**Hand-over note: hydraulic wheel motor for rollers, forklifts and loaders**

The customer builds slow machines with a driven wheel at each corner. They want a radial piston hydraulic motor that carries the wheel and turns it directly, both ways. They need 4,000 a year. One speed is enough, and the vehicle has its own brake.

**Drive**
- The driving line runs at 250 bar continuously, with peaks of 450 bar. The return line never falls below 10 bar.
- Torque at the wheel: 1,500 N·m at 250 bar and 2,700 N·m at the peak.
- 300 rpm from a pump that gives 160 l/min. Full pressure is used only below 100 rpm.
- Steady creep at 10 rpm, for rolling asphalt.
- 5,000 hours between overhauls.

**Wheel**
- DIN 74361 pattern: 160.7 mm centring, six M18x1.5 studs on a 205 mm circle, rim 13 mm thick.
- 20 kN radial load, acting up to 10 mm outside the mounting face.

**Chassis and hoses**
- The motor goes in from the wheel side, against a plate with a 254 mm bore. The plate has two groups of five M16 bolts on a 300 mm circle, left and right, 15° apart within each group.
- Hoses come from behind: two G3/4 and a G3/8 case drain, all ISO 1179-1. The drain line can reach 2 bar.

**Room and mass**
- 310 mm behind the wheel's mounting face, 370 mm wide, 290 mm high.
- 75 kg at most.

**Surroundings and service**
- The machines work in mud and get hosed down. Oil reaches 75 °C.
- Dealers must be able to renew the hydraulic wearing parts without resetting the wheel bearings.

---

**What pump and wheel settle**

1. **Displacement: 471 cm³ a turn.** With 10 bar in the return line, 240 bar does the work. 1,500 N·m then needs 2π × 1,500 / 24 = 393 cm³, or 462 cm³ at 85% mechanical efficiency. The pump sets the upper limit: 160 l/min at 300 rpm is 533 cm³, less leakage. For strength I use the full 450 bar, which gives 3,370 N·m.

**Cancelling the piston forces**

2. **A lobed cam ring, not a crank.** A five-cylinder crank motor of this displacement needs 94 cm³ a stroke, say 50 mm bore by 48 mm. At 450 bar each piston pushes with 88 kN, and the loaded side adds up to 1.62 × 88 = 143 kN on the shaft bearings, seven times the wheel load. With a rotating block inside a fixed cam, opposite pistons can cancel.

3. **Eight pistons on six lobes.** Opposite pistons are three lobes apart, so they move alike and their radial forces cancel. Eight pistons on four lobes would also balance, but all would reach a dead point together and the motor could stall. On six lobes there are four phases, a quarter of a cycle apart.

4. **A lift that keeps the flow constant.** From a crest, the roller dwells for 1°, gains speed evenly for 13°, runs steadily for 2°, slows for 13° and dwells again. As one pair slows, the next gains by the same amount. This is for the 10 rpm creep.

5. **Bore 34 mm, stroke 10.8 mm.** 48 strokes of 9.8 cm³ make the displacement. The walls between neighbouring bores are 6.4 mm at their floors. A 38 mm bore with the same relief for the hone would leave under 3 mm.

**Pistons pushed sideways**

6. **Guidance up to the roller.** A piston pushes with 908 mm² × 45 MPa = 41 kN. The cam's steepest slope is 26.5°, so 20 kN acts sideways at the roller's centre. The piston's full diameter reaches 1.6 mm past that centre, and the centre is still inside the bore at the steepest slope. Over the last 3.8 mm of the stroke it is outside, while the side force falls from about 18 kN to nothing. The 22 x 31 mm roller is too long at its corners for a round 34 mm bore, so each bore has a 26.5 x 31.3 mm pocket in its mouth. The pocket is narrower than the bore in the direction of the side force, so those walls stay whole, and its end walls guide the roller.

7. **Plain shells under the rollers.** A bought metal-polymer half bearing with a 1 mm wall fits in each piston. It has about 630 mm² of projected area, so the 46 kN along the cam's normal gives about 73 MPa, against its 140 MPa rating. At 100 rpm the roller also slides in it at about 1 m/s, so its wear is to be tested.

8. **A hard cam and crowned rollers.** Near a crest the cam is convex, with a radius of about 48 mm. With 41 kN over 29.4 mm of roller, 0.418 × √(F·E/(L·R)) gives about 2,370 MPa at peak and 1,770 MPa at 250 bar. That calls for case-hardened 20MnCr5 against 100Cr6, with the load kept off the roller's edges.

**Feeding a turning block**

9. **A flat-faced distributor, not a cylindrical spindle.** A spindle seals by its clearance, and wear opens it. A flat face can be pressed shut as it wears. Twelve 11 mm ports on an 86 mm circle meet the block's eight feed holes. A hole is shut for only 0.6° between ports, inside the cam's 2° dwell, so oil is neither trapped nor short-circuited.

10. **Pressure closes the face.** The distributor floats by 1.5 mm in a bore stepped 115, 105 and 95 mm. At 450 bar line A presses on 1,728 mm² with 78 kN, and line B on 1,571 mm² with 71 kN. I estimate that the oil film lifts with 0.8 and 0.9 of that. Six springs close the face at rest. A pin on a 46 mm circle, inside the springs' circle, fits one hole only and sets the timing.

**Carrying the wheel in a short case**

11. **Taper roller bearings back to back.** Their pressure centres lie some 90 mm apart. Face to face in the same space they would be under 20 mm apart, and restoring the spread would add about 75 mm to the 278 mm length, breaking the 310 mm limit. With the wheel load about 43 mm outside the outer centre, that bearing takes 20 × (90 + 43) / 90 = 30 kN.

12. **A split ring, not a nut.** A nut on a reversing shaft needs its own lock. Two retainer halves sit in a groove before a solid collar, and a shim ground for each motor sets the preload. A keeper ring stops the halves from spreading and carries the distributor's thrust from block to inner bearing: 78 kN on about 2,160 mm², or 36 MPa.

13. **Shaft in 42CrMo4.** Torque gives 137 MPa of shear in the 50 mm neck and 122 MPa in the 52 mm groove, before the effect of their corners, which must still be worked out for reversing torque. The spline has 28 teeth of module 2, with about 52 MPa on its flanks. Only the block's front is recessed for the shaft's collar; reversed, it would stand 4.5 mm proud.

**Mud outside, oil inside**

14. **Two seals with grease between.** A 5 bar shaft seal between the bearings holds the case oil. The outer bearing runs in grease. Its dirt seal faces outward behind a 1 mm labyrinth, so fresh grease from the nipple pushes old grease and dirt out. NBR stands about 100 °C, enough for 75 °C oil.

**Two lugs and a slim rear**

15. **Lugs left and right only.** A full round flange of 335 mm would break the 290 mm height limit. Between the lugs the cover is 259 mm.

16. **A rear body of 160 mm.** Carried back at the spigot's 254 mm, it would add about 15 kg and take the motor past 75 kg.

17. **Twelve M12 case bolts, two through each lobe.** There the cam keeps about 13.5 mm beside a hole; over a trough it would keep 8.4 mm. At 135 N·m each bolt clamps with about 56 kN. Less oil thrust, friction at 0.12 holds about 70 kN against the 29 kN that torque needs at that radius plus the wheel's 20 kN.

18. **A tapped hole for a lifting eye.** Slung by its neck and lug holes, 64 kg can slip out of the sling. So the housing has an M10 hole on top for a DIN 580 eye, which carries 230 kg. It sits 15 mm in front of the joint with the cam ring. Summed piece by piece, the centre of gravity lies about 133 mm behind the wheel's mounting face, 9 mm behind the eye, so the motor hangs with its rear some 3° low. Dealers clear the hole of mud and screw the eye down to its collar. It comes out after mounting, because with it the motor is 302 mm high.

**Making 4,000 a year**
- Housing and cover: sand-cast GJS-600, then machined. The cover's ring galleries are cored, with R5 corners; its rear body has 1.5° of draft.
- Shaft, block and cam ring: forged, turned and finished after hardening. The cam's tightest hollow has a 40 mm radius, so cutter and grinding wheel must be smaller.
- Pistons and distributor: turned from 42CrMo4 bar and nitrided, which hardly moves finished sizes.
- Rollers and studs: cold headed.
- Retainer halves and shim: laser cut and ground. Keeper: turned from tube. Springs: coiled.
- Bought: bearings, seals, shells, piston rings, pins, bolts, nuts, nipple and plug.

**Putting it together**
1. Press the studs into the shaft.
2. Screw the nipple into the housing and press in both cups. Add the greased outer cone and dirt seal, then press in the shaft with a sleeve backing the cone. Fit the oil seal.
3. Press on the inner cone, measure the gap and grind the shim. Fit shim, retainer halves and keeper under the press.
4. Fit ring, shell and roller to each piston, the pistons to the block, and the block to the spline, recess first.
5. Add O-ring and doweled cam ring.
6. Fit pin, seals, sprung distributor and plug into the cover. The pin enters before the seals grip.
7. Add the second O-ring and cover; tighten the bolts evenly.
8. Grease the outer bearing, fill the case, test both ways and run on the wheel nuts.

**Check against the brief**
- Torque, both ways: to be tested. Theory gives 1,800 and 3,300 N·m with 10 bar in the return line, so 84% efficiency is needed.
- 300 rpm from 160 l/min: to be tested. The pistons take 141 l/min, leaving 19 for leakage.
- 10 rpm creep: to be tested.
- 450 bar peaks: to be tested. I estimate local stresses of 240 MPa in the cover and 300 MPa at the block's bore floors.
- 5,000 hours: to be tested. Cam contact is the main risk: 1,770 MPa at 250 bar exceeds the 1,500 MPa or so that case-hardened steel endures indefinitely. Its life must first be calculated from the machines' duty; if it is short, the rollers must be larger.
- 20 kN wheel load: shaft bending is only 17 MPa, or 51 if the cone's press fit triples it, against some 400 in fatigue; bearing life is to be tested.
- Wheel, chassis and hose connections: met, with 160.7 mm centring and six M18x1.5 on 205 mm; a 254 mm spigot and twice five holes on 300 mm, 15° apart; two G3/4 and a G3/8 behind.
- Room: met, at 278 mm behind the face (limit 310), 335 wide (370) and 259 high (290).
- Mass: met, at 64 kg of 75.
- 4,000 a year: not shown until suppliers' capacity is known.
- Drain at 2 bar: met; the seal is rated for 5.
- Mud and hosing: to be tested.
- Service: met for cam, block, pistons and distributor, which come off with the bearings undisturbed. Missed for the oil seal between the bearings: the inner cone must come off first. The seal must move behind the inner bearing, onto the keeper ring, and the oil's way under that ring must be closed too. The seal's new seat, which has to let the 140 mm cup pass, and the bearing's life in grease under the distributor's thrust still have to be worked out.

Still open: the distributor's closing margin on line B is only a tenth, and rests on my estimate. Before release the film's lift has to be worked out at its worst position, and the 95 mm step made smaller to widen the margin. Oil runs at 13 m/s in the 15 mm passages at 300 rpm; the pressure loss needs a sum too.

Trade-offs I accept: each motor needs its own shim, a filled case before starting and a gentle running-in.

The model that follows doesn't have the moved oil seal yet. I won't release the motor until it has.

design.py (build123d, millimetres) builds the pieces and their assembly, and ends with product, the parts list, where each made piece names the folder of its shop programs. Its other words: bodies: what moves as one, the first standing still; joins: how the copies of a body hold; joints: a tree, each at 0 in the pose drawn; holds_by: the pair that keeps a setting, or hand, or load; flexible: thin and springy; stops: copies that meet at the end of a range; followers: pushed along until they touch; springs: their two ends; order: each copy with the way it comes from, and how far; show: about six seconds of the product at work; stands: false if it is held, hung or bolted down; mounted: what a wall, door or bench holds; part_of: the larger machine; yearly: how many are made in a year; spec: the ratings, loads, sizes and flows of such a product; fills: oil, gas, sand, potting or vacuum in a vessel, not drawn.

FILE: design.py
from math import acos, atan2, cos, degrees, hypot, pi, radians, sin, tan

from build123d import *

# Round pieces lie along z, from the wheel face (z = 0) to the rear; outlines are (r, z) or (r, z, corner radius).

# Wheel face, DIN 74361
FLANGE_D, FLANGE_T, PILOT_D, PILOT_H = 245, 13.5, 160.7, 17.5
STUDS, STUD_PCD, STUD_D, STUD_PITCH, STUD_OUT, STUD_HOLE = 6, 205, 18, 1.5, 42, 20
STUD_SEAT, STUD_HEAD_D, STUD_HEAD_H = STUD_HOLE + 0.08, 28, 7  # the seat is knurled, with crests 0.4 over the reamed hole; drawn plain
NUT_AF, NUT_H, COLLAR_D, RIM_T = 27, 22.5, 38, 13  # the nuts stand off by the rim, which belongs to the vehicle
DISH_Z, HOLLOW_Z, CENTRE_SPOT, CENTRE_HOLE, STUD_CHAMFER = -3.5, 4.5, (10, 1), (2.5, 5), 0.8

# Bearings (ISO 355) and shaft seals: bore, outside, width (and cone, cup widths)
OUTER, OUTER_Z = (80, 125, 29, 29, 22), 31
INNER, INNER_Z = (65, 140, 36, 33, 23), 117
DIRT_SEAL, DIRT_SEAL_Z = (100, 130, 12), OUTER_Z - 1  # its lip faces outward: it sheds mud, and lets spent grease out
OIL_SEAL, OIL_SEAL_Z = (75, 95, 7), 69
WEB_R, CONE_STOP_R, PULLER_GAP = 44, 45, 3  # a press sleeve reaches the outer cone through the web, and a puller behind it
MAZE = 1  # gap of the labyrinth between the flange, its boss and the nose
NOSE_Z, MAZE_R, MAZE_Z = FLANGE_T + MAZE, DIRT_SEAL[1] / 2 - MAZE, DIRT_SEAL_Z - DIRT_SEAL[2] - MAZE
NIPPLE, NIPPLE_R, NIPPLE_Z, NIPPLE_SEAT, GREASE_WAY = (8, 1, 5.5), 77, 63.5, 16, 4  # grease nipple: thread, pitch, length; on the far side of the nose
NIPPLE_THREAD, NIPPLE_DRILL = 7.5, 10
OUTER_CUP_Z, INNER_CUP_Z = OUTER_Z + OUTER[2], INNER_Z - INNER[2]
ABUTMENT_R, OUTER_CAGE_Z, INNER_CAGE_Z = 57, OUTER_CUP_Z + 6, INNER_CUP_Z - 5  # the cups' shoulders and the room for the cages
TIGHT, CUP_TIGHT = 0.03, 0.05  # interference of the cones (m6) and of the cups (P7)

# The retainer in its groove before a full collar, the hob's run-out and the involute spline
SHIM_T, SHIM_STOCK = 2.5, 3  # each shim is ground to suit its motor, 1.8 to 2.6: the measured gap plus 0.05 of preload
RETAINER_D, RETAINER_T, RETAINER_GAP, KEEPER_D, GROOVE_D, GROOVE_R = 78, 7.6, 1, 96, 52, 1.5
SEAT_END, RETAINER_Z, STOP_Z = INNER_Z + SHIM_T - 0.5, INNER_Z + SHIM_T, INNER_Z + SHIM_T + RETAINER_T
STOP_D, NECK_Z, NECK_D, NECK_R, SPLINE_Z = 64.6, 135, 50, 3, 154.5
MODULE, TEETH, FLANK, BACKLASH, SHAFT_END = 2, 28, 25, 0.1, 180
SPLINE_D, SPLINE_ROOT = MODULE * (TEETH + 2), MODULE * (TEETH - 2.5)
HUB_BORE, HUB_ROOT = MODULE * (TEETH - 1.5), SPLINE_D + 0.8
RECESS_D, RECESS_Z = 66, NECK_Z + 2  # only the block's front has room for the collar, so it seats one way round

# Case
BODY_D, NOSE_D, CONE_Z, CAM_Z, CAM_W = 256, 156, (71, 109), 139, 33
COVER_Z = CAM_Z + CAM_W
COLLAR_R, WAIST_R, LUG_Z, LUG_D, LUG_FLANK, LUG_CORNER = 129, 129.5, (177, 191), 335, 71, 10
LUG_PCD, LUG_HOLE, LUG_HOLES, LUG_STEP = 300, 17.5, 5, 15
SPIGOT_D, SHOULDER_Z, REAR_D, REAR_Z = 254, 200, 160, 278
ROOM_D, ROOM_Z = 194, 183
BOLT_D, BOLT_L, BOLT_PCD, BOLT_HOLE, BOLT_SPREAD, BOLT_SEAT, BOLT_Z = 12, 80, 230, 13.5, 12, 20, 195
BOLT_CORE, BOLT_THREAD, BOLT_DRILL = 10.2, 27, 31
DOWEL_D, DOWEL_L, DOWEL_DEPTH, DOWEL_ANGLES = 10, 50, 12, (0, 180)
DOWEL_HOLE = DOWEL_D + 0.1  # the play takes up errors of pitch; the clamped faces carry the torque
ORING, ORING_GROOVE = (205, 3), (102, 106, 2.3)
EYE_D, EYE_CORE, EYE_THREAD, EYE_DRILL, EYE_SEAT, EYE_FLAT, EYE_Z = 10, 8.5, 19, 23, 26, 1, 124  # tapped hole on top for a removable lifting eye, with a flat for its collar

# Cam, block and pistons: 8 x 6 strokes of 34 x 10.8 make 471 cm3 a turn
LOBES, PISTONS, BORE, STROKE, DWELL = 6, 8, 34, 10.8, 1
ROLLER_D, ROLLER_L, ROLLER_LOW = 22, 31, 78  # ROLLER_LOW: radius of the roller's centre on a crest
CROWN, CROWN_L, CROWN_R, ROLLER_EDGE = 0.025, 3.5, 600, 0.8  # each end of a roller falls away, so that its edge carries nothing
BLOCK_D, BLOCK_W, BORE_FLOOR, SUMP_D, SUMP_FLOOR = 175, 50, 50, 18, 42
RELIEF_D, RELIEF_L, MOUTH_L, MOUTH_ANGLE = 34.5, 4, 2.5, 30  # run-out for the hone, and lead-in for the piston ring
MID_Z = CAM_Z + CAM_W / 2
BLOCK_Z, VALVE_Z = MID_Z - BLOCK_W / 2, MID_Z + BLOCK_W / 2
GUIDE_L, GUIDE_SPAN, GUIDE_FLOOR, GUIDE_CORNER, GUIDE_R = 26.5, ROLLER_L + 0.3, 69, 3, 1  # the roller's pocket at each bore
PISTON_D, PISTON_FOOT, PISTON_SKIRT, PISTON_TOP, PISTON_TOP_D = BORE - 0.04, -26, 2.5, 4, 28  # heights from the roller's centre
RING_Z, RING_W, RING_T = -23.5, 2, 1.5
SHELL_T, SHELL_R, SHELL_WRAP, SHELL_FULL, SHELL_SHORT, SHELL_SIDE = 1, ROLLER_D / 2 + 0.05, 102, 28, 75, 11.5
CRADLE_R, CRADLE_WRAP, LIP_GAP = SHELL_R + SHELL_T, SHELL_WRAP + 1, ROLLER_D + 0.4

# Distributor and its stepped bore
FEED_D, FEED_PCD, VALVE_BORE, VENT_D, VENT_Z = 11, 86, 30, 5, 185
STEPS, VALVE_PLAY, VALVE_END, FLOAT = (115, 105, 95), 0.06, 259, 1.5
GALLERY_A, GALLERY_B = (64, 200, 212), (58, 233, 245)  # cored: outer radius, from, to
GALLERY_R, DUCT_W, DUCT_BLEND = 5, 20, 12  # their corners, and the duct from each to its passage
SEAL_Z, SEAL_W, SEAL_DEPTH, SEAL_R = (192, 220.5, 249), 4.2, 5.35, 1  # grooves of the rod seals
LEAD_R, LEAD_L = 1, 2.5  # lead-in of each step for its seal
FLOOR_Z = VALVE_END + FLOAT
SPRING_PCD, SPRING_D, SPRING_WIRE, SPRING_FREE, POCKET_D, POCKET_DEPTH = 66, 10, 1.8, 24.5, 10.5, 19
PIN_D, PIN_L, PIN_IN, PIN_PCD, PIN_ANGLE, PIN_MOUTH = 8, 30, 12, 46, 285, 10  # inside the springs' circle, so it fits one hole only, and enters before the seals grip

# Ports, ISO 1179-1: thread, pitch, core drill, thread depth (and spot face)
G34, G38 = (26.44, 1.814, 24.5, 17), (16.66, 1.337, 15, 14.5, 24)
PORT_R, PORT_ANGLES, PORT_DRILL, BOSS_R, PASSAGE_D, PASSAGE_OFF = 73, (30, -30), 21, 24, 15, (3, -3)
DRAIN_R, DRAIN_Z, DRAIN_DRILL, PLUG_L = 99, 198, 20, 12  # the drain line leaves at the top, so the case stays full; the plug at the bottom empties it


def polar(r, angle):
    return r * cos(radians(angle)), r * sin(radians(angle))


LOBE = 360 / LOBES
STUD_AT = [polar(STUD_PCD / 2, 90 + 360 / STUDS * k) for k in range(STUDS)]
LUG_AT = [polar(LUG_PCD / 2, side + LUG_STEP * (k - LUG_HOLES // 2)) for side in (0, 180) for k in range(LUG_HOLES)]
BOLT_AT = [polar(BOLT_PCD / 2, LOBE * k + way * BOLT_SPREAD) for k in range(LOBES) for way in (-1, 1)]
DOWEL_AT = [polar(BOLT_PCD / 2, a) for a in DOWEL_ANGLES]
PISTON_ANGLES = [360 / PISTONS * k for k in range(PISTONS)]
A_ANGLES, B_ANGLES = ([LOBE * (k + part) for k in range(LOBES)] for part in (1 / 4, 3 / 4))
VENT_ANGLES = (90, 270)
SPRING_AT, PIN_AT = [polar(SPRING_PCD / 2, a) for a in A_ANGLES], polar(PIN_PCD / 2, PIN_ANGLE)
PORT_AT, DRAIN_AT, PLUG_AT = [polar(PORT_R, a) for a in PORT_ANGLES], (0, DRAIN_R), (0, -DRAIN_R)
PASSAGES = [(polar(PORT_R + off, a), sum(gallery[1:]) / 2) for off, a, gallery in zip(PASSAGE_OFF, PORT_ANGLES, (GALLERY_A, GALLERY_B))]
A_END, B_END, CROSS_Z = GALLERY_A[2] - 1, GALLERY_B[2] - 1, GALLERY_A[1] + FEED_D / 2 + 0.5


def lift(angle):
    """Radius of the roller's centre, and its rise a radian. From a crest: dwell, even gain of speed, steady, even loss, dwell; the flows of all pistons add up to a constant."""
    quarter, a = LOBE / 4, angle % LOBE
    way, a = (1, a) if a <= LOBE / 2 else (-1, LOBE - a)
    near, ramp, top = min(a, LOBE / 2 - a), quarter - 2 * DWELL, STROKE / quarter
    t = min(max(near - DWELL, 0), ramp)
    rise = top * (t * t / (2 * ramp) + max(near - DWELL - ramp, 0))
    return ROLLER_LOW + (rise if a <= quarter else STROKE - rise), way * degrees(top * t / ramp)


def track(angle, stock=0):
    """A point of the cam: the path of the roller's centre, offset by the roller's radius."""
    r, rate = lift(angle)
    return Vector(polar(r, angle)) + Vector(polar(ROLLER_D / 2 + 0.01 - stock, angle - degrees(atan2(rate, r))))


def flanks(low, high, wider=0):
    """Three points on each involute flank of the spline, between two radii."""
    base, involute = MODULE * TEETH / 2 * cos(radians(FLANK)), lambda a: tan(a) - a
    half = lambda r: degrees((pi / 2 + wider / MODULE) / TEETH + involute(radians(FLANK)) - involute(acos(base / r)))
    radii = low, (low + high) / 2, high
    return [[polar(r, 360 / TEETH * k + way * half(r)) for r in radii[::-way]] for k in range(TEETH) for way in (-1, 1)]


def spline(low, high, wider=0):
    sides = flanks(low, high, wider)
    with BuildSketch() as section:
        with BuildLine():
            for side, following in zip(sides, sides[1:] + sides[:1]):
                ThreePointArc(*side)
                RadiusArc(side[2], following[0], -hypot(*side[2]))
        make_face()
    return section.sketch


def section(outline):
    with BuildSketch(Plane.XZ) as half:
        with BuildLine():
            Polyline([p[:2] for p in outline], close=True)
        make_face()
        for r, z, corner in (p for p in outline if len(p) == 3):
            fillet(half.vertices().sort_by_distance((r, z))[0], corner)
    return half.sketch


def turned(outline):
    with BuildPart() as body:
        add(Solid.revolve(section(outline).face(), 360, Axis.Z))
    return body.part


def ring(bore, outside, width, edge=0.3):
    r, R = bore / 2, outside / 2
    return [(r, edge), (r + edge, 0), (R - edge, 0), (R, edge), (R, width - edge), (R - edge, width), (r + edge, width), (r, width - edge)]


def drilled(d, depth, point=140):
    """A blind hole with the drill's point, from z = 0 downward."""
    return turned([(0, 0), (d / 2, 0), (d / 2, -depth), (0, -depth - d / 2 / tan(radians(point / 2)))])


def holes(tool, places, z, upward=False):
    with Locations([Location((x, y, z), (180 * upward, 0, 0)) for x, y in places]):
        add(tool, mode=Mode.SUBTRACT)


def radial(angle, r, z):
    """A place whose z points away from the axis, and whose y lies along it."""
    return Plane((*polar(r, angle), z), x_dir=(*polar(1, angle + 90), 0), z_dir=(*polar(1, angle), 0)).location


F, P = FLANGE_D / 2, PILOT_D / 2
DIRT_R, OUTER_R, OIL_R, INNER_R = DIRT_SEAL[0] / 2, (OUTER[0] + TIGHT) / 2, OIL_SEAL[0] / 2, (INNER[0] + TIGHT) / 2
SHAFT_DISH = [(0, HOLLOW_Z), (18, HOLLOW_Z, 14), (28, DISH_Z, 14), (64, DISH_Z, 12), (69.5, -PILOT_H, 2.5)]
SHAFT_FACE = [(P - 1.7, -PILOT_H), (P, -PILOT_H + 3), (P, -5), (P - 1.5, -3.5, 1.5), (P - 1.5, 0, 1.5), (F - 0.5, 0), (F, 0.5)]
SHAFT_BACK = [(F, FLANGE_T), (MAZE_R, FLANGE_T, 1), (MAZE_R, MAZE_Z)]
SHAFT_STEM = [(DIRT_R, MAZE_Z, 3), (DIRT_R, OUTER_Z - 2 * PULLER_GAP), (DIRT_R - 1.5, OUTER_Z - PULLER_GAP), (CONE_STOP_R, OUTER_Z - PULLER_GAP, 1), (CONE_STOP_R, OUTER_Z), (OUTER_R, OUTER_Z, 1.2),
              (OUTER_R, OUTER_CUP_Z), (OIL_R, OUTER_CUP_Z + 6), (OIL_R, INNER_CUP_Z - 6), (INNER_R, INNER_CUP_Z + 3), (INNER_R, SEAT_END - 0.5), (INNER_R - 0.3, SEAT_END)]
SHAFT_GROOVE = [(GROOVE_D / 2, SEAT_END, GROOVE_R), (GROOVE_D / 2, STOP_Z, GROOVE_R), (STOP_D / 2, STOP_Z), (STOP_D / 2, NECK_Z - 1.5), (STOP_D / 2 - 1.5, NECK_Z)]
SHAFT_NECK = [(NECK_D / 2, NECK_Z, NECK_R), (NECK_D / 2, SPLINE_Z, NECK_R), (SPLINE_D / 2, SPLINE_Z), (SPLINE_D / 2, SHAFT_END - 2), (SPLINE_D / 2 - 2, SHAFT_END)]
TEETH_Z = SPLINE_Z - NECK_R
END_CENTRE = 7  # 60 degree centre hole for grinding


def make_shaft():
    with BuildPart() as shaft:
        add(turned(SHAFT_DISH + SHAFT_FACE + SHAFT_BACK + SHAFT_STEM + SHAFT_GROOVE + SHAFT_NECK + [(END_CENTRE / 2, SHAFT_END), (0, SHAFT_END - END_CENTRE / 2 / tan(radians(30)))]))
        with BuildSketch(Plane.XY.offset(TEETH_Z)):
            Circle(SPLINE_D)
            add(spline(SPLINE_ROOT / 2, SPLINE_D / 2 + 0.5), mode=Mode.SUBTRACT)
        extrude(amount=SHAFT_END - TEETH_Z, mode=Mode.SUBTRACT)
        holes(drilled(STUD_HOLE, FLANGE_T), STUD_AT, FLANGE_T)
        with Locations(STUD_AT):
            Cone(STUD_HOLE / 2 + STUD_CHAMFER, STUD_HOLE / 2, STUD_CHAMFER, align=(Align.CENTER, Align.CENTER, Align.MIN), mode=Mode.SUBTRACT)
        holes(drilled(*CENTRE_SPOT, 180) + drilled(*CENTRE_HOLE), [(0, 0)], HOLLOW_Z, upward=True)
    return shaft.part


STUD = [(0, -STUD_OUT), (STUD_D / 2 - 1.1, -STUD_OUT), (STUD_D / 2, -STUD_OUT + 2.5), (STUD_D / 2, -5), (STUD_SEAT / 2, -3), (STUD_SEAT / 2, FLANGE_T),
        (STUD_HEAD_D / 2, FLANGE_T), (STUD_HEAD_D / 2, FLANGE_T + STUD_HEAD_H, 2), (0, FLANGE_T + STUD_HEAD_H)]


def make_stud():
    return turned(STUD)


def make_nut():
    # Wheel nut, DIN 74361 H, bearing on z = 0; its captive washer is drawn as one with it
    r, corner = STUD_D / 2, NUT_AF / 2 / cos(radians(30))
    with BuildPart() as nut:
        with BuildSketch():
            RegularPolygon(corner, 6, rotation=30)
        extrude(amount=-NUT_H)
        add(turned([(r, 0), (r, 0.5 - NUT_H), (r + 0.5, -NUT_H), (NUT_AF / 2 - 0.7, -NUT_H), (corner + 0.2, 2 - NUT_H), (corner + 0.2, -6), (corner - 1, -5), (corner - 1, 0)]), mode=Mode.INTERSECT)
        add(turned([(r, 0), (COLLAR_D / 2, 0), (COLLAR_D / 2, -2.7), (corner, -4.5), (corner, -5), (NUT_AF / 2 - 0.5, -6), (r, -6)]))
    return nut.part


B, ROOM_R = BODY_D / 2, ROOM_D / 2
NOSE_SEAT, OUTER_SEAT, OIL_SEAT, INNER_SEAT = DIRT_SEAL[1] / 2, (OUTER[1] - CUP_TIGHT) / 2, OIL_SEAL[1] / 2, (INNER[1] - CUP_TIGHT) / 2
INNER_CUP_END = INNER_CUP_Z + INNER[4]
HOUSING_SKIN = [(NOSE_D / 2 - 1.5, NOSE_Z), (NOSE_D / 2, CONE_Z[0], 20), (B, CONE_Z[1], 9)]
HOUSING_ROOM = [(ROOM_R, CAM_Z), (ROOM_R - 2, INNER_CUP_END + 15, 10), (INNER_SEAT + 12, INNER_CUP_END + 1, 8)]
HOUSING_REAR = [(INNER_SEAT + 1, INNER_CUP_END + 1), (INNER_SEAT, INNER_CUP_END), (INNER_SEAT, INNER_CUP_Z), (ABUTMENT_R, INNER_CUP_Z), (ABUTMENT_R, INNER_CAGE_Z),
                (OIL_SEAT + 0.5, INNER_CAGE_Z), (OIL_SEAT, INNER_CAGE_Z - 1), (OIL_SEAT, OIL_SEAL_Z), (WEB_R, OIL_SEAL_Z)]
HOUSING_FRONT = [(WEB_R, OUTER_CAGE_Z), (ABUTMENT_R, OUTER_CAGE_Z), (ABUTMENT_R, OUTER_CUP_Z), (OUTER_SEAT, OUTER_CUP_Z), (OUTER_SEAT, OUTER_Z),
                 (OUTER_SEAT + 0.5, DIRT_SEAL_Z), (NOSE_SEAT, DIRT_SEAL_Z), (NOSE_SEAT, NOSE_Z + 1), (NOSE_SEAT + 0.5, NOSE_Z)]
SEAM = 0.4  # chamfer at the joint lines


def oring_groove(z):
    r, R, depth = ORING_GROOVE
    return turned([(r, z - depth), (R, z - depth), (R, z + depth), (r, z + depth)])


def make_housing():
    with BuildPart() as housing:
        add(turned(HOUSING_SKIN + [(B, CAM_Z - SEAM), (B - SEAM, CAM_Z)] + HOUSING_ROOM + HOUSING_REAR + HOUSING_FRONT))
        add(oring_groove(CAM_Z), mode=Mode.SUBTRACT)
        holes(drilled(BOLT_CORE, BOLT_DRILL) + drilled(BOLT_D, BOLT_THREAD, 180), BOLT_AT, CAM_Z)
        holes(drilled(DOWEL_HOLE, DOWEL_DEPTH), DOWEL_AT, CAM_Z)
        with Locations(radial(0, NIPPLE_R, NIPPLE_Z)):
            add(drilled(GREASE_WAY, NIPPLE_R - ABUTMENT_R + 1) + drilled(NIPPLE[0] - NIPPLE[1], NIPPLE_DRILL) + drilled(NIPPLE[0], NIPPLE_THREAD, 180), mode=Mode.SUBTRACT)
            Cylinder(NIPPLE_SEAT / 2, NIPPLE_SEAT, align=(Align.CENTER, Align.CENTER, Align.MIN), mode=Mode.SUBTRACT)
        with Locations(radial(90, B - EYE_FLAT, EYE_Z)):
            add(drilled(EYE_CORE, EYE_DRILL) + drilled(EYE_D, EYE_THREAD, 180), mode=Mode.SUBTRACT)
            Cylinder(EYE_SEAT / 2, EYE_SEAT, align=(Align.CENTER, Align.CENTER, Align.MIN), mode=Mode.SUBTRACT)
    return housing.part


CAM_RIM = [(B - SEAM, 0), (B, SEAM), (B, CAM_W - SEAM), (B - SEAM, CAM_W)]


def make_cam_ring():
    with BuildPart() as cam:
        add(turned([(0, 0), *CAM_RIM, (0, CAM_W)]))
        with BuildSketch():
            with BuildLine():
                Spline([track(a) for a in range(0, 360, 2)], periodic=True)
            make_face()
            with Locations(BOLT_AT):
                Circle(BOLT_HOLE / 2)
            with Locations(DOWEL_AT):
                Circle(DOWEL_D / 2 - 0.01)
        extrude(amount=CAM_W, mode=Mode.SUBTRACT)
    return cam.part


S1, S2, S3 = (d / 2 for d in STEPS)
COVER_BORE = [(ROOM_R, COVER_Z), (ROOM_R, ROOM_Z, 5), (S1 + 1, ROOM_Z), (S1, ROOM_Z + 2), (S1, GALLERY_A[2] - 1), (S2 + 1, GALLERY_A[2] - 1), (S2, GALLERY_A[2] + 2),
              (S2, GALLERY_B[2] - 1), (S3 + 1, GALLERY_B[2] - 1), (S3, GALLERY_B[2] + 2), (S3, FLOOR_Z), (0, FLOOR_Z)]
SEAL_GROOVES = [(d / 2 + SEAL_DEPTH, z, z + SEAL_W) for d, z in zip(STEPS, SEAL_Z)]
COVER_COLLAR = [(B - 2, COVER_Z), (COLLAR_R, COVER_Z + 1.5, 2.5), (COLLAR_R, LUG_Z[0], 1.5)]
DRAFT = 1.5


def lug_outline():
    """The waist's circle, drawn out along tangents to two lugs."""
    corner = LUG_FLANK - degrees(acos(WAIST_R / (LUG_D / 2)))
    with BuildSketch() as plate:
        with BuildLine():
            for side in (0, 180):
                tips = [polar(LUG_D / 2, side + a) for a in (-corner, 0, corner)]
                Line(polar(WAIST_R, side - LUG_FLANK), tips[0])
                ThreePointArc(*tips)
                Line(tips[2], polar(WAIST_R, side + LUG_FLANK))
                ThreePointArc(*[polar(WAIST_R, side + a) for a in (LUG_FLANK, 90, 180 - LUG_FLANK)])
        make_face()
        fillet([v for v in plate.vertices() if abs(v.X) > WAIST_R], LUG_CORNER)
    return plate.sketch


def rear_body(end):
    # The drafted body round the distributor, with a boss for each main port
    grow = (REAR_Z - SHOULDER_Z) * tan(radians(DRAFT))
    with BuildPart() as body:
        with BuildSketch(Plane.XY.offset(SHOULDER_Z)) as foot:
            Circle(REAR_D / 2 + grow)
            with Locations(PORT_AT):
                Circle(BOSS_R + grow)
            fillet([v for v in foot.vertices() if abs(v.Y) > 1 and abs(hypot(v.X, v.Y) - REAR_D / 2 - grow) < 0.01], 12)
        extrude(amount=end - SHOULDER_Z, taper=DRAFT)
    return body.part


def galleries():
    # Two cored rings with round corners, each with a duct out to its passage
    with BuildPart() as rooms:
        for (r, start, end), ((x, y), _) in zip((GALLERY_A, GALLERY_B), PASSAGES):
            with BuildSketch(Plane.XY.offset(start)) as plan:
                Circle(r)
                SlotCenterPoint((x / 2, y / 2), (x, y), DUCT_W)
                fillet(plan.vertices().sort_by_distance((x / 2, y / 2, 0))[:2], DUCT_BLEND)
            extrude(amount=end - start)
        fillet(rooms.edges().filter_by(Plane.XY), GALLERY_R)
    return rooms.part


def make_cover():
    with BuildPart() as cover:
        with BuildSketch(Plane.XY.offset(COVER_Z)):
            add(lug_outline())
        extrude(amount=LUG_Z[1] - COVER_Z)
        add(turned([(0, COVER_Z), *COVER_COLLAR, (LUG_D, LUG_Z[0]), (LUG_D, LUG_Z[1]), (0, LUG_Z[1])]), mode=Mode.INTERSECT)
        add(turned([(0, LUG_Z[0]), (SPIGOT_D / 2, LUG_Z[0]), (SPIGOT_D / 2, SHOULDER_Z - 1), (SPIGOT_D / 2 - 1, SHOULDER_Z), (0, SHOULDER_Z)]))
        add(rear_body(REAR_Z))
        fillet([e for e in cover.edges().filter_by_position(Axis.Z, SHOULDER_Z, SHOULDER_Z) if hypot(e.center().X, e.center().Y) < BOLT_PCD / 2], 5)
        add(galleries(), mode=Mode.SUBTRACT)
        add(turned([(0, COVER_Z), *COVER_BORE]), mode=Mode.SUBTRACT)
        for r, start, end in SEAL_GROOVES:
            add(turned([(0, start), (r, start, SEAL_R), (r, end, SEAL_R), (0, end)]), mode=Mode.SUBTRACT)
        add(oring_groove(COVER_Z), mode=Mode.SUBTRACT)
        holes(drilled(LUG_HOLE, LUG_Z[1] - LUG_Z[0]), LUG_AT, LUG_Z[1])
        holes(drilled(BOLT_HOLE, SHOULDER_Z - COVER_Z) + drilled(BOLT_SEAT, SHOULDER_Z - BOLT_Z, 180), BOLT_AT, SHOULDER_Z)
        holes(drilled(DOWEL_HOLE, DOWEL_DEPTH), DOWEL_AT, COVER_Z, upward=True)
        holes(drilled(PIN_D - 0.02, PIN_IN, 180), [PIN_AT], FLOOR_Z, upward=True)
        holes(drilled(G34[2], PORT_DRILL, 180) + drilled(G34[0], G34[3], 180), PORT_AT, REAR_Z)
        for place, end in PASSAGES:
            holes(drilled(PASSAGE_D, REAR_Z - end), [place], REAR_Z)
        holes(drilled(G38[2], DRAIN_DRILL) + drilled(G38[0], G38[3], 180), [DRAIN_AT, PLUG_AT], DRAIN_Z)
        holes(drilled(G38[4], 10, 180), [DRAIN_AT, PLUG_AT], DRAIN_Z, upward=True)
    return cover.part


FEED_END = MID_Z - 3
RECESS = [(RECESS_D / 2 + 1, BLOCK_Z), (RECESS_D / 2, BLOCK_Z + 1), (RECESS_D / 2, RECESS_Z, 1), (HUB_BORE / 2 + 1, RECESS_Z), (HUB_BORE / 2, RECESS_Z + 1)]
MOUTH_R = BORE / 2 + MOUTH_L * tan(radians(MOUTH_ANGLE))
CYLINDER = [(0, BORE_FLOOR), (RELIEF_D / 2, BORE_FLOOR), (RELIEF_D / 2, BORE_FLOOR + RELIEF_L), (BORE / 2, BORE_FLOOR + RELIEF_L), (BORE / 2, BLOCK_D / 2 - MOUTH_L), (MOUTH_R, BLOCK_D / 2), (0, BLOCK_D / 2)]


def guide_pocket():
    with BuildPart() as pocket:
        with BuildSketch(Plane.XY.offset(GUIDE_FLOOR)):
            RectangleRounded(GUIDE_L, GUIDE_SPAN, GUIDE_CORNER)
        extrude(amount=BLOCK_D / 2 - GUIDE_FLOOR)
        fillet(pocket.edges().group_by(Axis.Z)[0], GUIDE_R)
    return pocket.part


def make_block():
    """A pocket at each bore clears the roller's corners and guides its ends. Between the bores the rim is whole, and takes the pistons' side force."""
    with BuildPart() as block:
        with Locations((0, 0, BLOCK_Z)):
            add(turned(ring(HUB_BORE, BLOCK_D, BLOCK_W, 1)))
        add(turned([(0, BLOCK_Z), *RECESS, (0, RECESS[-1][1])]), mode=Mode.SUBTRACT)
        with BuildSketch(Plane.XY.offset(BLOCK_Z)):
            add(spline(HUB_BORE / 2 - 0.5, HUB_ROOT / 2, BACKLASH))
        extrude(amount=BLOCK_W, mode=Mode.SUBTRACT)
        with Locations([radial(a, 0, MID_Z) for a in PISTON_ANGLES]):
            add(turned(CYLINDER) + Pos(0, 0, BORE_FLOOR) * drilled(SUMP_D, BORE_FLOOR - SUMP_FLOOR), mode=Mode.SUBTRACT)
            add(guide_pocket(), mode=Mode.SUBTRACT)
        holes(drilled(FEED_D, VALVE_Z - FEED_END), [polar(FEED_PCD / 2, a) for a in PISTON_ANGLES], VALVE_Z)
    return block.part


PISTON = [(0, PISTON_FOOT), (PISTON_D / 2 - 0.6, PISTON_FOOT), (PISTON_D / 2, PISTON_FOOT + 0.6), (PISTON_D / 2, PISTON_SKIRT, 1.5), (PISTON_TOP_D / 2, PISTON_TOP), (0, PISTON_TOP)]
RING_GROOVE = (BORE / 2 - RING_T - 0.2, RING_Z, RING_Z + RING_W)
LIP_Z = polar(CRADLE_R, CRADLE_WRAP - 90)[1]


def make_piston():
    """The roller's centre is the origin. Two lips over the cradle keep the shell from turning."""
    floor, start, end = RING_GROOVE
    with BuildPart() as piston:
        add(turned(PISTON))
        add(turned([(floor, start), (BORE, start), (BORE, end), (floor, end)]), mode=Mode.SUBTRACT)
        with BuildSketch(Plane.XZ):
            Circle(CRADLE_R)
            split(bisect_by=Plane.XZ.offset(-LIP_Z))
            Rectangle(LIP_GAP, BORE, align=(Align.CENTER, Align.MIN))
        extrude(amount=BORE, both=True, mode=Mode.SUBTRACT)
    return piston.part


def make_shell():
    """A sized half bearing: steel back, 0.3 of sintered bronze, PEEK and PTFE. Its corners clear the bore, which keeps it from sliding out."""
    with BuildPart() as shell:
        with BuildSketch(Plane.XZ):
            with BuildLine():
                arcs = [CenterArc((0, 0), r, 270 - SHELL_WRAP, 2 * SHELL_WRAP) for r in (SHELL_R, CRADLE_R)]
                for end in (0, 1):
                    Line(arcs[0] @ end, arcs[1] @ end)
            make_face()
        extrude(amount=SHELL_SIDE, both=True)
        with BuildPart(mode=Mode.PRIVATE) as wedge:
            for y, angle in ((SHELL_SIDE, SHELL_SHORT), (ROLLER_L / 2, SHELL_FULL)):
                with BuildSketch(Plane.XZ.offset(y)):
                    Polygon(polar(5, 270 - angle), polar(60, 270 - angle), polar(60, 270 + angle), polar(5, 270 + angle), align=None)
            loft()
            extrude(shell.faces().sort_by(Axis.Y)[0], ROLLER_L / 2 - SHELL_SIDE, mode=Mode.INTERSECT)
        add([wedge.part, wedge.part.mirror(Plane.XZ)])
    return shell.part


ROLLER_END = [(0, 0), (ROLLER_D / 2 - CROWN, 0, ROLLER_EDGE), (ROLLER_D / 2, CROWN_L, CROWN_R)]
ROLLER = ROLLER_END + [(r, ROLLER_L - z, *corner) for r, z, *corner in ROLLER_END[::-1]]


def make_roller():
    return turned(ROLLER)


def make_piston_ring():
    with BuildPart() as seal:
        add(turned(ring(BORE - 2 * RING_T, BORE, RING_W - 0.05, 0.1)))
        Box(BORE, 0.2, BORE, align=(Align.MIN, Align.CENTER, Align.CENTER), mode=Mode.SUBTRACT)
    return seal.part


V1, V2, V3 = ((d - VALVE_PLAY) / 2 for d in STEPS)
LAND = (FEED_PCD / 2 - 7.5, FEED_PCD / 2 + 7.5)  # the lapped face; its oil film lifts with 0.8 of the force on step A, and 0.9 of that on step B
VALVE_NOSE = [(LAND[1], VALVE_Z), (V2, VALVE_Z + 1), (V2, SEAL_Z[0] - 2.5), (V1 - 0.6, SEAL_Z[0] - 2.5), (V1, SEAL_Z[0] - 1.9)]
VALVE_STEPS = [(V1, GALLERY_A[1] - LEAD_L), (V1 - LEAD_R, GALLERY_A[1]), (V2, GALLERY_A[1]), (V2, GALLERY_B[1] - LEAD_L), (V2 - LEAD_R, GALLERY_B[1]), (V3, GALLERY_B[1]),
               (V3, VALVE_END - LEAD_L), (V3 - LEAD_R, VALVE_END)]
VALVE_INSIDE = [(VALVE_BORE / 2, VALVE_END), (VALVE_BORE / 2, VALVE_Z + 1), (LAND[0] - 0.5, VALVE_Z + 1), (LAND[0], VALVE_Z)]
VALVE_GROOVE = (FEED_PCD / 2, GALLERY_B[1], GALLERY_B[2])
PIN_DEPTH = PIN_L - PIN_IN + 1


def make_distributor():
    """Ports of line A open into the first gallery by cross holes; those of line B run on into the second."""
    floor, start, end = VALVE_GROOVE
    with BuildPart() as valve:
        add(turned(VALVE_NOSE + VALVE_STEPS + VALVE_INSIDE))
        add(turned([(floor, start), (V1, start), (V1, end), (floor, end)]), mode=Mode.SUBTRACT)
        for angles, stop in ((A_ANGLES, A_END), (B_ANGLES, B_END)):
            holes(drilled(FEED_D, stop - VALVE_Z), [polar(FEED_PCD / 2, a) for a in angles], VALVE_Z, upward=True)
        with Locations([radial(a, V2, CROSS_Z) for a in A_ANGLES]):
            add(drilled(FEED_D - 1, V2 - FEED_PCD / 2, 118), mode=Mode.SUBTRACT)
        with Locations([radial(a, V2, VENT_Z) for a in VENT_ANGLES]):
            add(drilled(VENT_D, V2 - VALVE_BORE / 2 + 1, 118), mode=Mode.SUBTRACT)
        holes(drilled(POCKET_D, POCKET_DEPTH, 180), SPRING_AT, VALVE_END)
        holes(drilled(PIN_D + 0.1, PIN_DEPTH) + turned([(0, 0), (PIN_MOUTH / 2, 0), (0, -PIN_MOUTH / 2)]), [PIN_AT], VALVE_END)
    return valve.part


SHIM = (INNER[0] + 0.4, RETAINER_D - 0.5)
RETAINER = (GROOVE_D + 0.4, RETAINER_D, RETAINER_T, GROOVE_R - 0.2)  # bore, outside, length, chamfers of the bore
KEEPER = (RETAINER_D + 0.4, KEEPER_D, BLOCK_Z - INNER_Z, 1)


def bush(bore, outside, length, lead):
    r, R = bore / 2, outside / 2
    return turned([(r, lead), (r + lead, 0), (R, 0), (R, length), (r + lead, length), (r, length - lead)])


def tube(bore, outside, length):
    with BuildPart() as sleeve:
        with BuildSketch():
            Circle(outside / 2)
            Circle(bore / 2, mode=Mode.SUBTRACT)
        extrude(amount=length)
    return sleeve.part


def make_shim():
    """Sets the bearings' preload, and is centred by the end of the inner cone's seat."""
    return tube(*SHIM, SHIM_T)


def make_retainer():
    """Two halves go into the shaft's groove while a press holds the cone down; the preload then clamps them between shim and collar."""
    with BuildPart() as half:
        add(bush(*RETAINER))
        split(bisect_by=Plane.YZ.offset(RETAINER_GAP / 2))
    return half.part


def make_keeper():
    """Holds the halves together, and passes the distributor's thrust from the block to the inner bearing."""
    return bush(*KEEPER)


def make_spring():
    return tube(SPRING_D - 2 * SPRING_WIRE, SPRING_D, POCKET_DEPTH + FLOAT)


def make_bearing(bore, outside, width, cone_w, cup_w, angle):
    # Cone, its back on z = 0, and cup, its back on z = width; rollers and cage are drawn as one with the cone
    r, R, mouth = bore / 2, outside / 2, width - cup_w
    race = lambda z: R - 3.5 - (z - mouth) * tan(radians(angle))
    rib = r + 0.45 * (R - r)
    cone = turned([(r, 0, 2), (rib, 0), (rib, 3), (race(mouth) - 0.03, mouth), (race(width - 4) - 0.03, width - 4), (r + 6, cone_w - 2), (r + 6, cone_w), (r, cone_w, 1)])
    return cone, turned([(race(mouth), mouth), (R, mouth, 0.8), (R, width, 2), (race(width), width)])


def make_lip_seal(bore, outside, width):
    # Its closed side lies on z = 0; steel insert and garter spring are left out
    r, R = bore / 2 - 0.3, outside / 2 + 0.1
    return turned([(r + 3, 0), (R, 0), (R, width), (R - 2.5, width), (R - 2.5, 2.5), (r + 5, 2.5), (r + 3.5, width - 2), (r + 1.5, width - 2), (r, width - 4)])


def make_valve_seal(d):
    r, R = d / 2 - 0.7, d / 2 + SEAL_DEPTH
    return turned([(r, 0.2, 1.2), (R, 0.2, 1.8), (R, SEAL_W - 0.2, 1.8), (r, SEAL_W - 0.2, 1.2)])


def make_oring():
    with BuildPart() as oring:
        Torus(sum(ORING) / 2, ORING[1] / 2)
    return oring.part


def socket(screw, af, top, depth):
    with BuildPart() as keyed:
        add(screw)
        with BuildSketch(Plane.XY.offset(top)):
            RegularPolygon(af / 2, 6, major_radius=False)
        extrude(amount=-depth, mode=Mode.SUBTRACT)
    return keyed.part


def make_bolt():
    r = BOLT_D / 2
    return socket(turned([(0, -BOLT_L), (r - 0.6, -BOLT_L), (r, 0.6 - BOLT_L), (r, 0), (1.5 * r, 0), (1.5 * r, BOLT_D, 1.2), (0, BOLT_D)]), 10, BOLT_D, 6.6)


def make_plug():
    r = G38[0] / 2
    return socket(turned([(0, -PLUG_L), (r - 1, -PLUG_L), (r, 1 - PLUG_L), (r, 0), (11, 0), (11, 5, 1), (0, 5)]), 8, 5, 7)


def make_nipple():
    # Cone grease nipple, DIN 71412 A; its ball valve is shut, so it is drawn solid
    r, length = NIPPLE[0] / 2, NIPPLE[2]
    with BuildPart() as nipple:
        add(turned([(0, -length), (r - 0.6, -length), (r, 0.6 - length), (r, 3), (2.4, 4), (2.4, 5.5), (3.25, 7, 1), (2, 9.5), (0, 9.5)]))
        with BuildSketch():
            RegularPolygon(4.5, 6, major_radius=False)
        extrude(amount=3)
    return nipple.part


def make_dowel(d, length):
    return turned([(0, 0), *ring(0, d, length, d / 10)[2:6], (0, length)])


HEIGHT = WAIST_R
motor = Plane((0, 0, HEIGHT), x_dir=(0, 1, 0), z_dir=(1, 0, 0)).location
at = lambda z, x=0, y=0: motor * Pos(x, y, z)
point = lambda z, x=0, y=0: [z, x, y + HEIGHT]
cylinders = [motor * radial(a, lift(a)[0], MID_Z) for a in PISTON_ANGLES]

if __name__ == "__main__":
    stud, nut, bolt, oring, spring, retainer = make_stud(), make_nut(), make_bolt(), make_oring(), make_spring(), make_retainer()
    piston, piston_ring, shell, roller, dowel = make_piston(), make_piston_ring(), make_shell(), make_roller(), make_dowel(DOWEL_D, DOWEL_L)
    outer_cone, outer_cup = make_bearing(*OUTER, 16)
    inner_cone, inner_cup = make_bearing(*INNER, 29)
    assembly = Compound(children=[
        motor * make_housing(),  # Bearing housing-1
        at(CAM_Z) * make_cam_ring(),  # Cam ring-1
        motor * make_cover(),  # Valve cover-1
        motor * make_shaft(),  # Shaft-1
        *[at(0, *p) * stud for p in STUD_AT],  # Wheel stud
        *[at(-RIM_T, *p) * nut for p in STUD_AT],  # Wheel nut
        at(DIRT_SEAL_Z) * Rot(180, 0, 0) * make_lip_seal(*DIRT_SEAL),  # Dirt seal-1
        motor * radial(0, NIPPLE_R, NIPPLE_Z) * make_nipple(),  # Grease nipple-1
        at(OIL_SEAL_Z) * make_lip_seal(*OIL_SEAL),  # Oil seal-1
        at(OUTER_Z) * outer_cone,  # Outer bearing cone-1
        at(OUTER_Z) * outer_cup,  # Outer bearing cup-1
        at(INNER_Z) * Rot(180, 0, 0) * inner_cone,  # Inner bearing cone-1
        at(INNER_Z) * Rot(180, 0, 0) * inner_cup,  # Inner bearing cup-1
        at(INNER_Z) * make_shim(),  # Shim-1
        *[at(RETAINER_Z) * Rot(0, 0, a) * retainer for a in (0, 180)],  # Retainer half
        at(INNER_Z) * make_keeper(),  # Keeper ring-1
        motor * make_block(),  # Cylinder block-1
        *[c * piston for c in cylinders],  # Piston
        *[c * Pos(0, 0, RING_Z + 0.025) * piston_ring for c in cylinders],  # Piston ring
        *[c * shell for c in cylinders],  # Bearing shell
        *[c * Pos(0, ROLLER_L / 2, 0) * Rot(90, 0, 0) * roller for c in cylinders],  # Roller
        motor * make_distributor(),  # Distributor-1
        at(SEAL_Z[0]) * make_valve_seal(STEPS[0]),  # Front valve seal-1
        at(SEAL_Z[1]) * make_valve_seal(STEPS[1]),  # Middle valve seal-1
        at(SEAL_Z[2]) * make_valve_seal(STEPS[2]),  # Rear valve seal-1
        *[at(VALVE_END - POCKET_DEPTH, *p) * spring for p in SPRING_AT],  # Distributor spring
        at(FLOOR_Z + PIN_IN - PIN_L, *PIN_AT) * make_dowel(PIN_D, PIN_L),  # Timing pin-1
        *[at(MID_Z - DOWEL_L / 2, *p) * dowel for p in DOWEL_AT],  # Cam dowel
        *[at(MID_Z + way * (CAM_W / 2 + ORING_GROOVE[2] / 2)) * oring for way in (-1, 1)],  # Case O-ring
        *[at(BOLT_Z, *p) * bolt for p in BOLT_AT],  # Case bolt
        at(DRAIN_Z, *PLUG_AT) * make_plug(),  # Case plug-1
    ])

FRONT, REAR = [-1, 0, 0], [1, 0, 0]
copies = lambda name, count: [f"{name}-{k + 1}" for k in range(count)]
put = lambda names, way, travel: {"put": names, "from": way, "travel": travel}
made = lambda folder, material, finish: {"folder": folder, "material": material, "finish": finish}
thread = lambda male, d, pitch, start, end: [{"male": male, "d": d, "pitch": pitch, "from": [0, 0, start], "to": [0, 0, end]}]
each = list(enumerate(PISTON_ANGLES, 1))
ROLLS = 1 + sum(hypot(*lift(a)) for a in range(360)) / 180 / ROLLER_D
BLUE, BRIGHT = "#1565c0 paint", "#d2c7be polished steel"  # the case is painted outside only
OUTER_BEARING = {"bought": "taper roller bearing 32016 X, 80 x 125 x 29", "material": "bearing steel 100Cr6", "finish": "steel"}
INNER_BEARING = {"bought": "taper roller bearing 31313, 65 x 140 x 36", "material": "bearing steel 100Cr6", "finish": "steel"}
rubber = lambda name: {"bought": name, "material": "rubber NBR", "finish": "black rubber"}

product = {
    "name": "Radial piston hydraulic wheel motor",
    "yearly": 4000,
    "pieces": {
        "Bearing housing": made("housing", "ductile iron GJS-600", BLUE),
        "Cam ring": made("cam_ring", "case-hardening steel 20MnCr5", BLUE),
        "Valve cover": made("cover", "ductile iron GJS-600", BLUE),
        "Shaft": made("shaft", "alloy steel 42CrMo4", BRIGHT),
        "Wheel stud": made("stud", "bolt steel 23MnB4", "#d2c7be zinc steel"),
        "Cylinder block": made("block", "alloy steel 42CrMo4", "steel"),
        "Piston": made("piston", "alloy steel 42CrMo4", "steel"),
        "Roller": made("roller", "bearing steel 100Cr6", "steel"),
        "Distributor": made("distributor", "alloy steel 42CrMo4", "steel"),
        "Distributor spring": made("spring", "spring steel", "steel"),
        "Shim": made("shim", "spring steel", "steel"),
        "Retainer half": made("retainer", "alloy steel 42CrMo4", "steel"),
        "Keeper ring": made("keeper", "alloy steel 42CrMo4", "steel"),
        "Wheel nut": {"bought": "wheel nut with captive washer DIN 74361 H M18x1.5, class 10", "material": "steel C45", "finish": "#d2c7be zinc steel", "threads": thread(False, STUD_D, STUD_PITCH, 0, -NUT_H)},
        "Outer bearing cone": OUTER_BEARING, "Outer bearing cup": OUTER_BEARING,
        "Inner bearing cone": INNER_BEARING, "Inner bearing cup": INNER_BEARING,
        "Bearing shell": {"bought": "metal-polymer half bearing 22 x 24 x 31 for cam rollers, steel back, sintered bronze and PEEK/PTFE lining, wall 1 +0/-0.02, 140 MPa in oil",
                          "material": "steel DC01", "finish": "steel", "inside": "dark grey plastic"},
        "Dirt seal": rubber("radial shaft seal 100 x 130 x 12 NBR, stainless spring"),
        "Oil seal": rubber("pressure shaft seal 75 x 95 x 7 NBR, 5 bar"),
        "Grease nipple": {"bought": "grease nipple DIN 71412 A M8x1", "material": "free-cutting steel 11SMnPb30", "finish": "zinc steel", "threads": thread(True, *NIPPLE[:2], 0, -NIPPLE[2])},
        **{f"{place} valve seal": rubber(f"double-acting rod seal {d} x {d + 2 * SEAL_DEPTH:g} x {SEAL_W}, PTFE ring on NBR, 500 bar") for place, d in zip(("Front", "Middle", "Rear"), STEPS)},  # drawn as one rubber ring
        "Piston ring": {"bought": "hydraulic piston ring 34 x 2 x 1.5, split spring steel", "material": "spring steel", "finish": "steel", "flexible": True},
        "Timing pin": {"bought": f"hardened dowel pin ISO 8734 A, {PIN_D} x {PIN_L}", "material": "bearing steel 100Cr6", "finish": "steel"},
        "Cam dowel": {"bought": f"ISO2338 {DOWEL_D}x{DOWEL_L}"},
        "Case O-ring": {"bought": f"ORING {ORING[0]}x{ORING[1]}", "material": "rubber NBR"},
        "Case bolt": {"bought": f"ISO4762 M{BOLT_D}x{BOLT_L}", "finish": "blackened steel"},  # class 12.9
        "Case plug": {"bought": "magnetic socket plug G3/8, stud end ISO 1179-2, with captive NBR seal", "material": "steel C45", "finish": "zinc steel", "threads": thread(True, *G38[:2], 0, -PLUG_L)},  # its seal is left out
    },
    "bodies": {
        "case": ["Valve cover-1"],
        "rotor": ["Shaft-1", *copies("Wheel stud", STUDS), *copies("Wheel nut", STUDS), "Outer bearing cone-1", "Inner bearing cone-1", "Shim-1", *copies("Retainer half", 2), "Keeper ring-1", "Cylinder block-1"],
        "distributor": ["Distributor-1"],
        **{f"piston {k}": [f"Piston-{k}", f"Piston ring-{k}", f"Bearing shell-{k}"] for k, a in each},
        **{f"roller {k}": [f"Roller-{k}"] for k, a in each},
    },
    "joins": [
        *[[name, "Shaft-1", "press"] for name in copies("Wheel stud", STUDS) + ["Outer bearing cone-1", "Inner bearing cone-1"]],
        *[[name, "Bearing housing-1", "press"] for name in ("Outer bearing cup-1", "Inner bearing cup-1", "Oil seal-1", "Dirt seal-1")],
        *[[name, "Cam ring-1", "press"] for name in copies("Cam dowel", 2)],
        ["Timing pin-1", "Valve cover-1", "press"],
    ],
    "joints": [
        {"name": "wheel", "type": "hinge", "on": "case", "moves": "rotor", "at": point(0), "axis": REAR},
        {"name": "float", "type": "slide", "on": "case", "moves": "distributor", "at": point(VALVE_Z), "axis": REAR, "range": [0, FLOAT]},
        *[{"name": f"stroke {k}", "type": "slide", "on": "rotor", "moves": f"piston {k}", "at": point(MID_Z, *polar(lift(a)[0], a)), "axis": [0, *polar(1, a)],
           "range": [ROLLER_LOW - lift(a)[0], ROLLER_LOW + STROKE - lift(a)[0]], "holds_by": "load"} for k, a in each],
        *[{"name": f"roll {k}", "type": "hinge", "on": f"piston {k}", "moves": f"roller {k}", "at": point(MID_Z, *polar(lift(a)[0], a)), "axis": REAR} for k, a in each],
    ],
    "stops": [{"joint": "float", "at": 0, "between": ["Distributor-1", "Cylinder block-1"]}, {"joint": "float", "at": FLOAT, "between": ["Distributor-1", "Valve cover-1"]}],
    "followers": [{"joint": f"stroke {k}", "between": [f"Roller-{k}", "Cam ring-1"], "toward": 1} for k, a in each],
    "springs": [{"copy": f"Distributor spring-{k}", "from": ["distributor", point(VALVE_END - POCKET_DEPTH, *p)], "to": ["case", point(FLOOR_Z, *p)]} for k, p in enumerate(SPRING_AT, 1)],
    "order": [
        {"group": "shaft", "steps": [{"put": ["Shaft-1"]}, put(copies("Wheel stud", STUDS), REAR, 70)]},
        *[{"group": f"piston {k}", "steps": [{"put": [f"Piston-{k}"]}, put([f"Piston ring-{k}"], [0, *polar(-1, a)], 10), put([f"Bearing shell-{k}"], REAR, 40), put([f"Roller-{k}"], REAR, 40)]} for k, a in each],
        {"group": "block", "steps": [{"put": ["Cylinder block-1"]}, *[put([f"@piston {k}"], [0, *polar(1, a)], 45) for k, a in each]]},
        {"group": "cam", "steps": [{"put": ["Cam ring-1"]}, put(copies("Cam dowel", 2), REAR, 50)]},
        {"group": "valve", "steps": [{"put": ["Distributor-1"]}, put(copies("Distributor spring", LOBES), REAR, 25)]},
        {"group": "cover", "steps": [{"put": ["Valve cover-1"]}, put(["Timing pin-1"], FRONT, 105), put(["Rear valve seal-1"], FRONT, 85), put(["Middle valve seal-1"], FRONT, 60), put(["Front valve seal-1"], FRONT, 30),
                                     put(["@valve"], FRONT, 95), put(["Case O-ring-2"], FRONT, 10), put(["Case plug-1"], REAR, 95)]},
        {"put": ["Bearing housing-1"]},
        put(["Grease nipple-1"], [0, 1, 0], 60),
        put(["Outer bearing cup-1", "Outer bearing cone-1"], FRONT, 50),  # both cups are pressed in by themselves, before the shaft and the cones
        put(["Dirt seal-1"], FRONT, 20),
        put(["@shaft"], FRONT, 170),  # the outer cone is packed with grease, and a sleeve through the web backs its ring against the press
        put(["Oil seal-1"], REAR, 115),
        put(["Inner bearing cup-1", "Inner bearing cone-1"], REAR, 100),
        put(["Shim-1"], REAR, 65),
        *[{"put": [f"Retainer half-{k}"], "path": [[0, 35 * way, 0], [65, 0, 0]]} for k, way in ((1, 1), (2, -1))],
        put(["Keeper ring-1"], REAR, 65),
        put(["@block"], REAR, 50),
        put(["Case O-ring-1"], REAR, 50),
        put(["@cam"], REAR, 55),
        put(["@cover"], REAR, 20),
        put(copies("Case bolt", len(BOLT_AT)), REAR, 160),
        put(copies("Wheel nut", STUDS), FRONT, 35),
    ],
    "show": [{"move": {"wheel": turn, **{f"roll {k}": round(-turn * ROLLS) for k, a in each}}, "seconds": seconds, "steady": True} for turn, seconds in ((360, 4), (180, 2))],
    "fills": [{"in": "Bearing housing-1", "of": "lithium grease EP2", "litres": 0.1}],  # the outer bearing's room, between the two seals; the case runs full of the working oil
    "stands": False,
    "mounted": ["Valve cover-1"],
    "part_of": "wheeled machine",
    "spec": {
        "size": [REAR_Z + STUD_OUT, LUG_D, 2 * WAIST_R],
        "grams": 64000,
        "mates": [*[["Valve cover-1", "G3/4 port", point(REAR_Z, *p), REAR] for p in PORT_AT], ["Valve cover-1", "G3/8 port", point(DRAIN_Z, *DRAIN_AT), REAR],
                  ["Valve cover-1", f"PCD {LUG_PCD}"], ["Shaft-1", f"PCD {STUD_PCD}"], ["Wheel stud-1", "M18x1.5"]],
        # Peak ratings; it runs continuously at 250 bar
        "loads": [{"joint": "wheel", "newton_metres": 3370}, {"on": "Shaft-1", "newtons": 20000, "way": [0, 0, 1], "at": point(-PILOT_H / 2, 0, -P)},
                  {"in": "Cylinder block-1", "bar": 450}, {"in": "Distributor-1", "bar": 450}, {"in": "Valve cover-1", "bar": 450}, {"in": "Bearing housing-1", "bar": 3}],
        "flows": [
            {"of": "hydraulic oil", "bar": 450, "in": point(REAR_Z - 3, *PORT_AT[0]), "out": point(MID_Z, *polar(BORE_FLOOR + 2, 135)), "open": {"wheel": 0}, "shut": {"wheel": 30}, "bore": 9},
            {"of": "hydraulic oil", "bar": 450, "in": point(MID_Z, *polar(BORE_FLOOR + 2, 45)), "out": point(REAR_Z - 3, *PORT_AT[1]), "open": {"wheel": 0}, "shut": {"wheel": 30}, "bore": 9},
            {"of": "hydraulic oil", "bar": 3, "in": point(CAM_Z - 15, 0, ROLLER_LOW), "out": point(DRAIN_Z - 3, *DRAIN_AT), "bore": 3},
        ],
    },
}
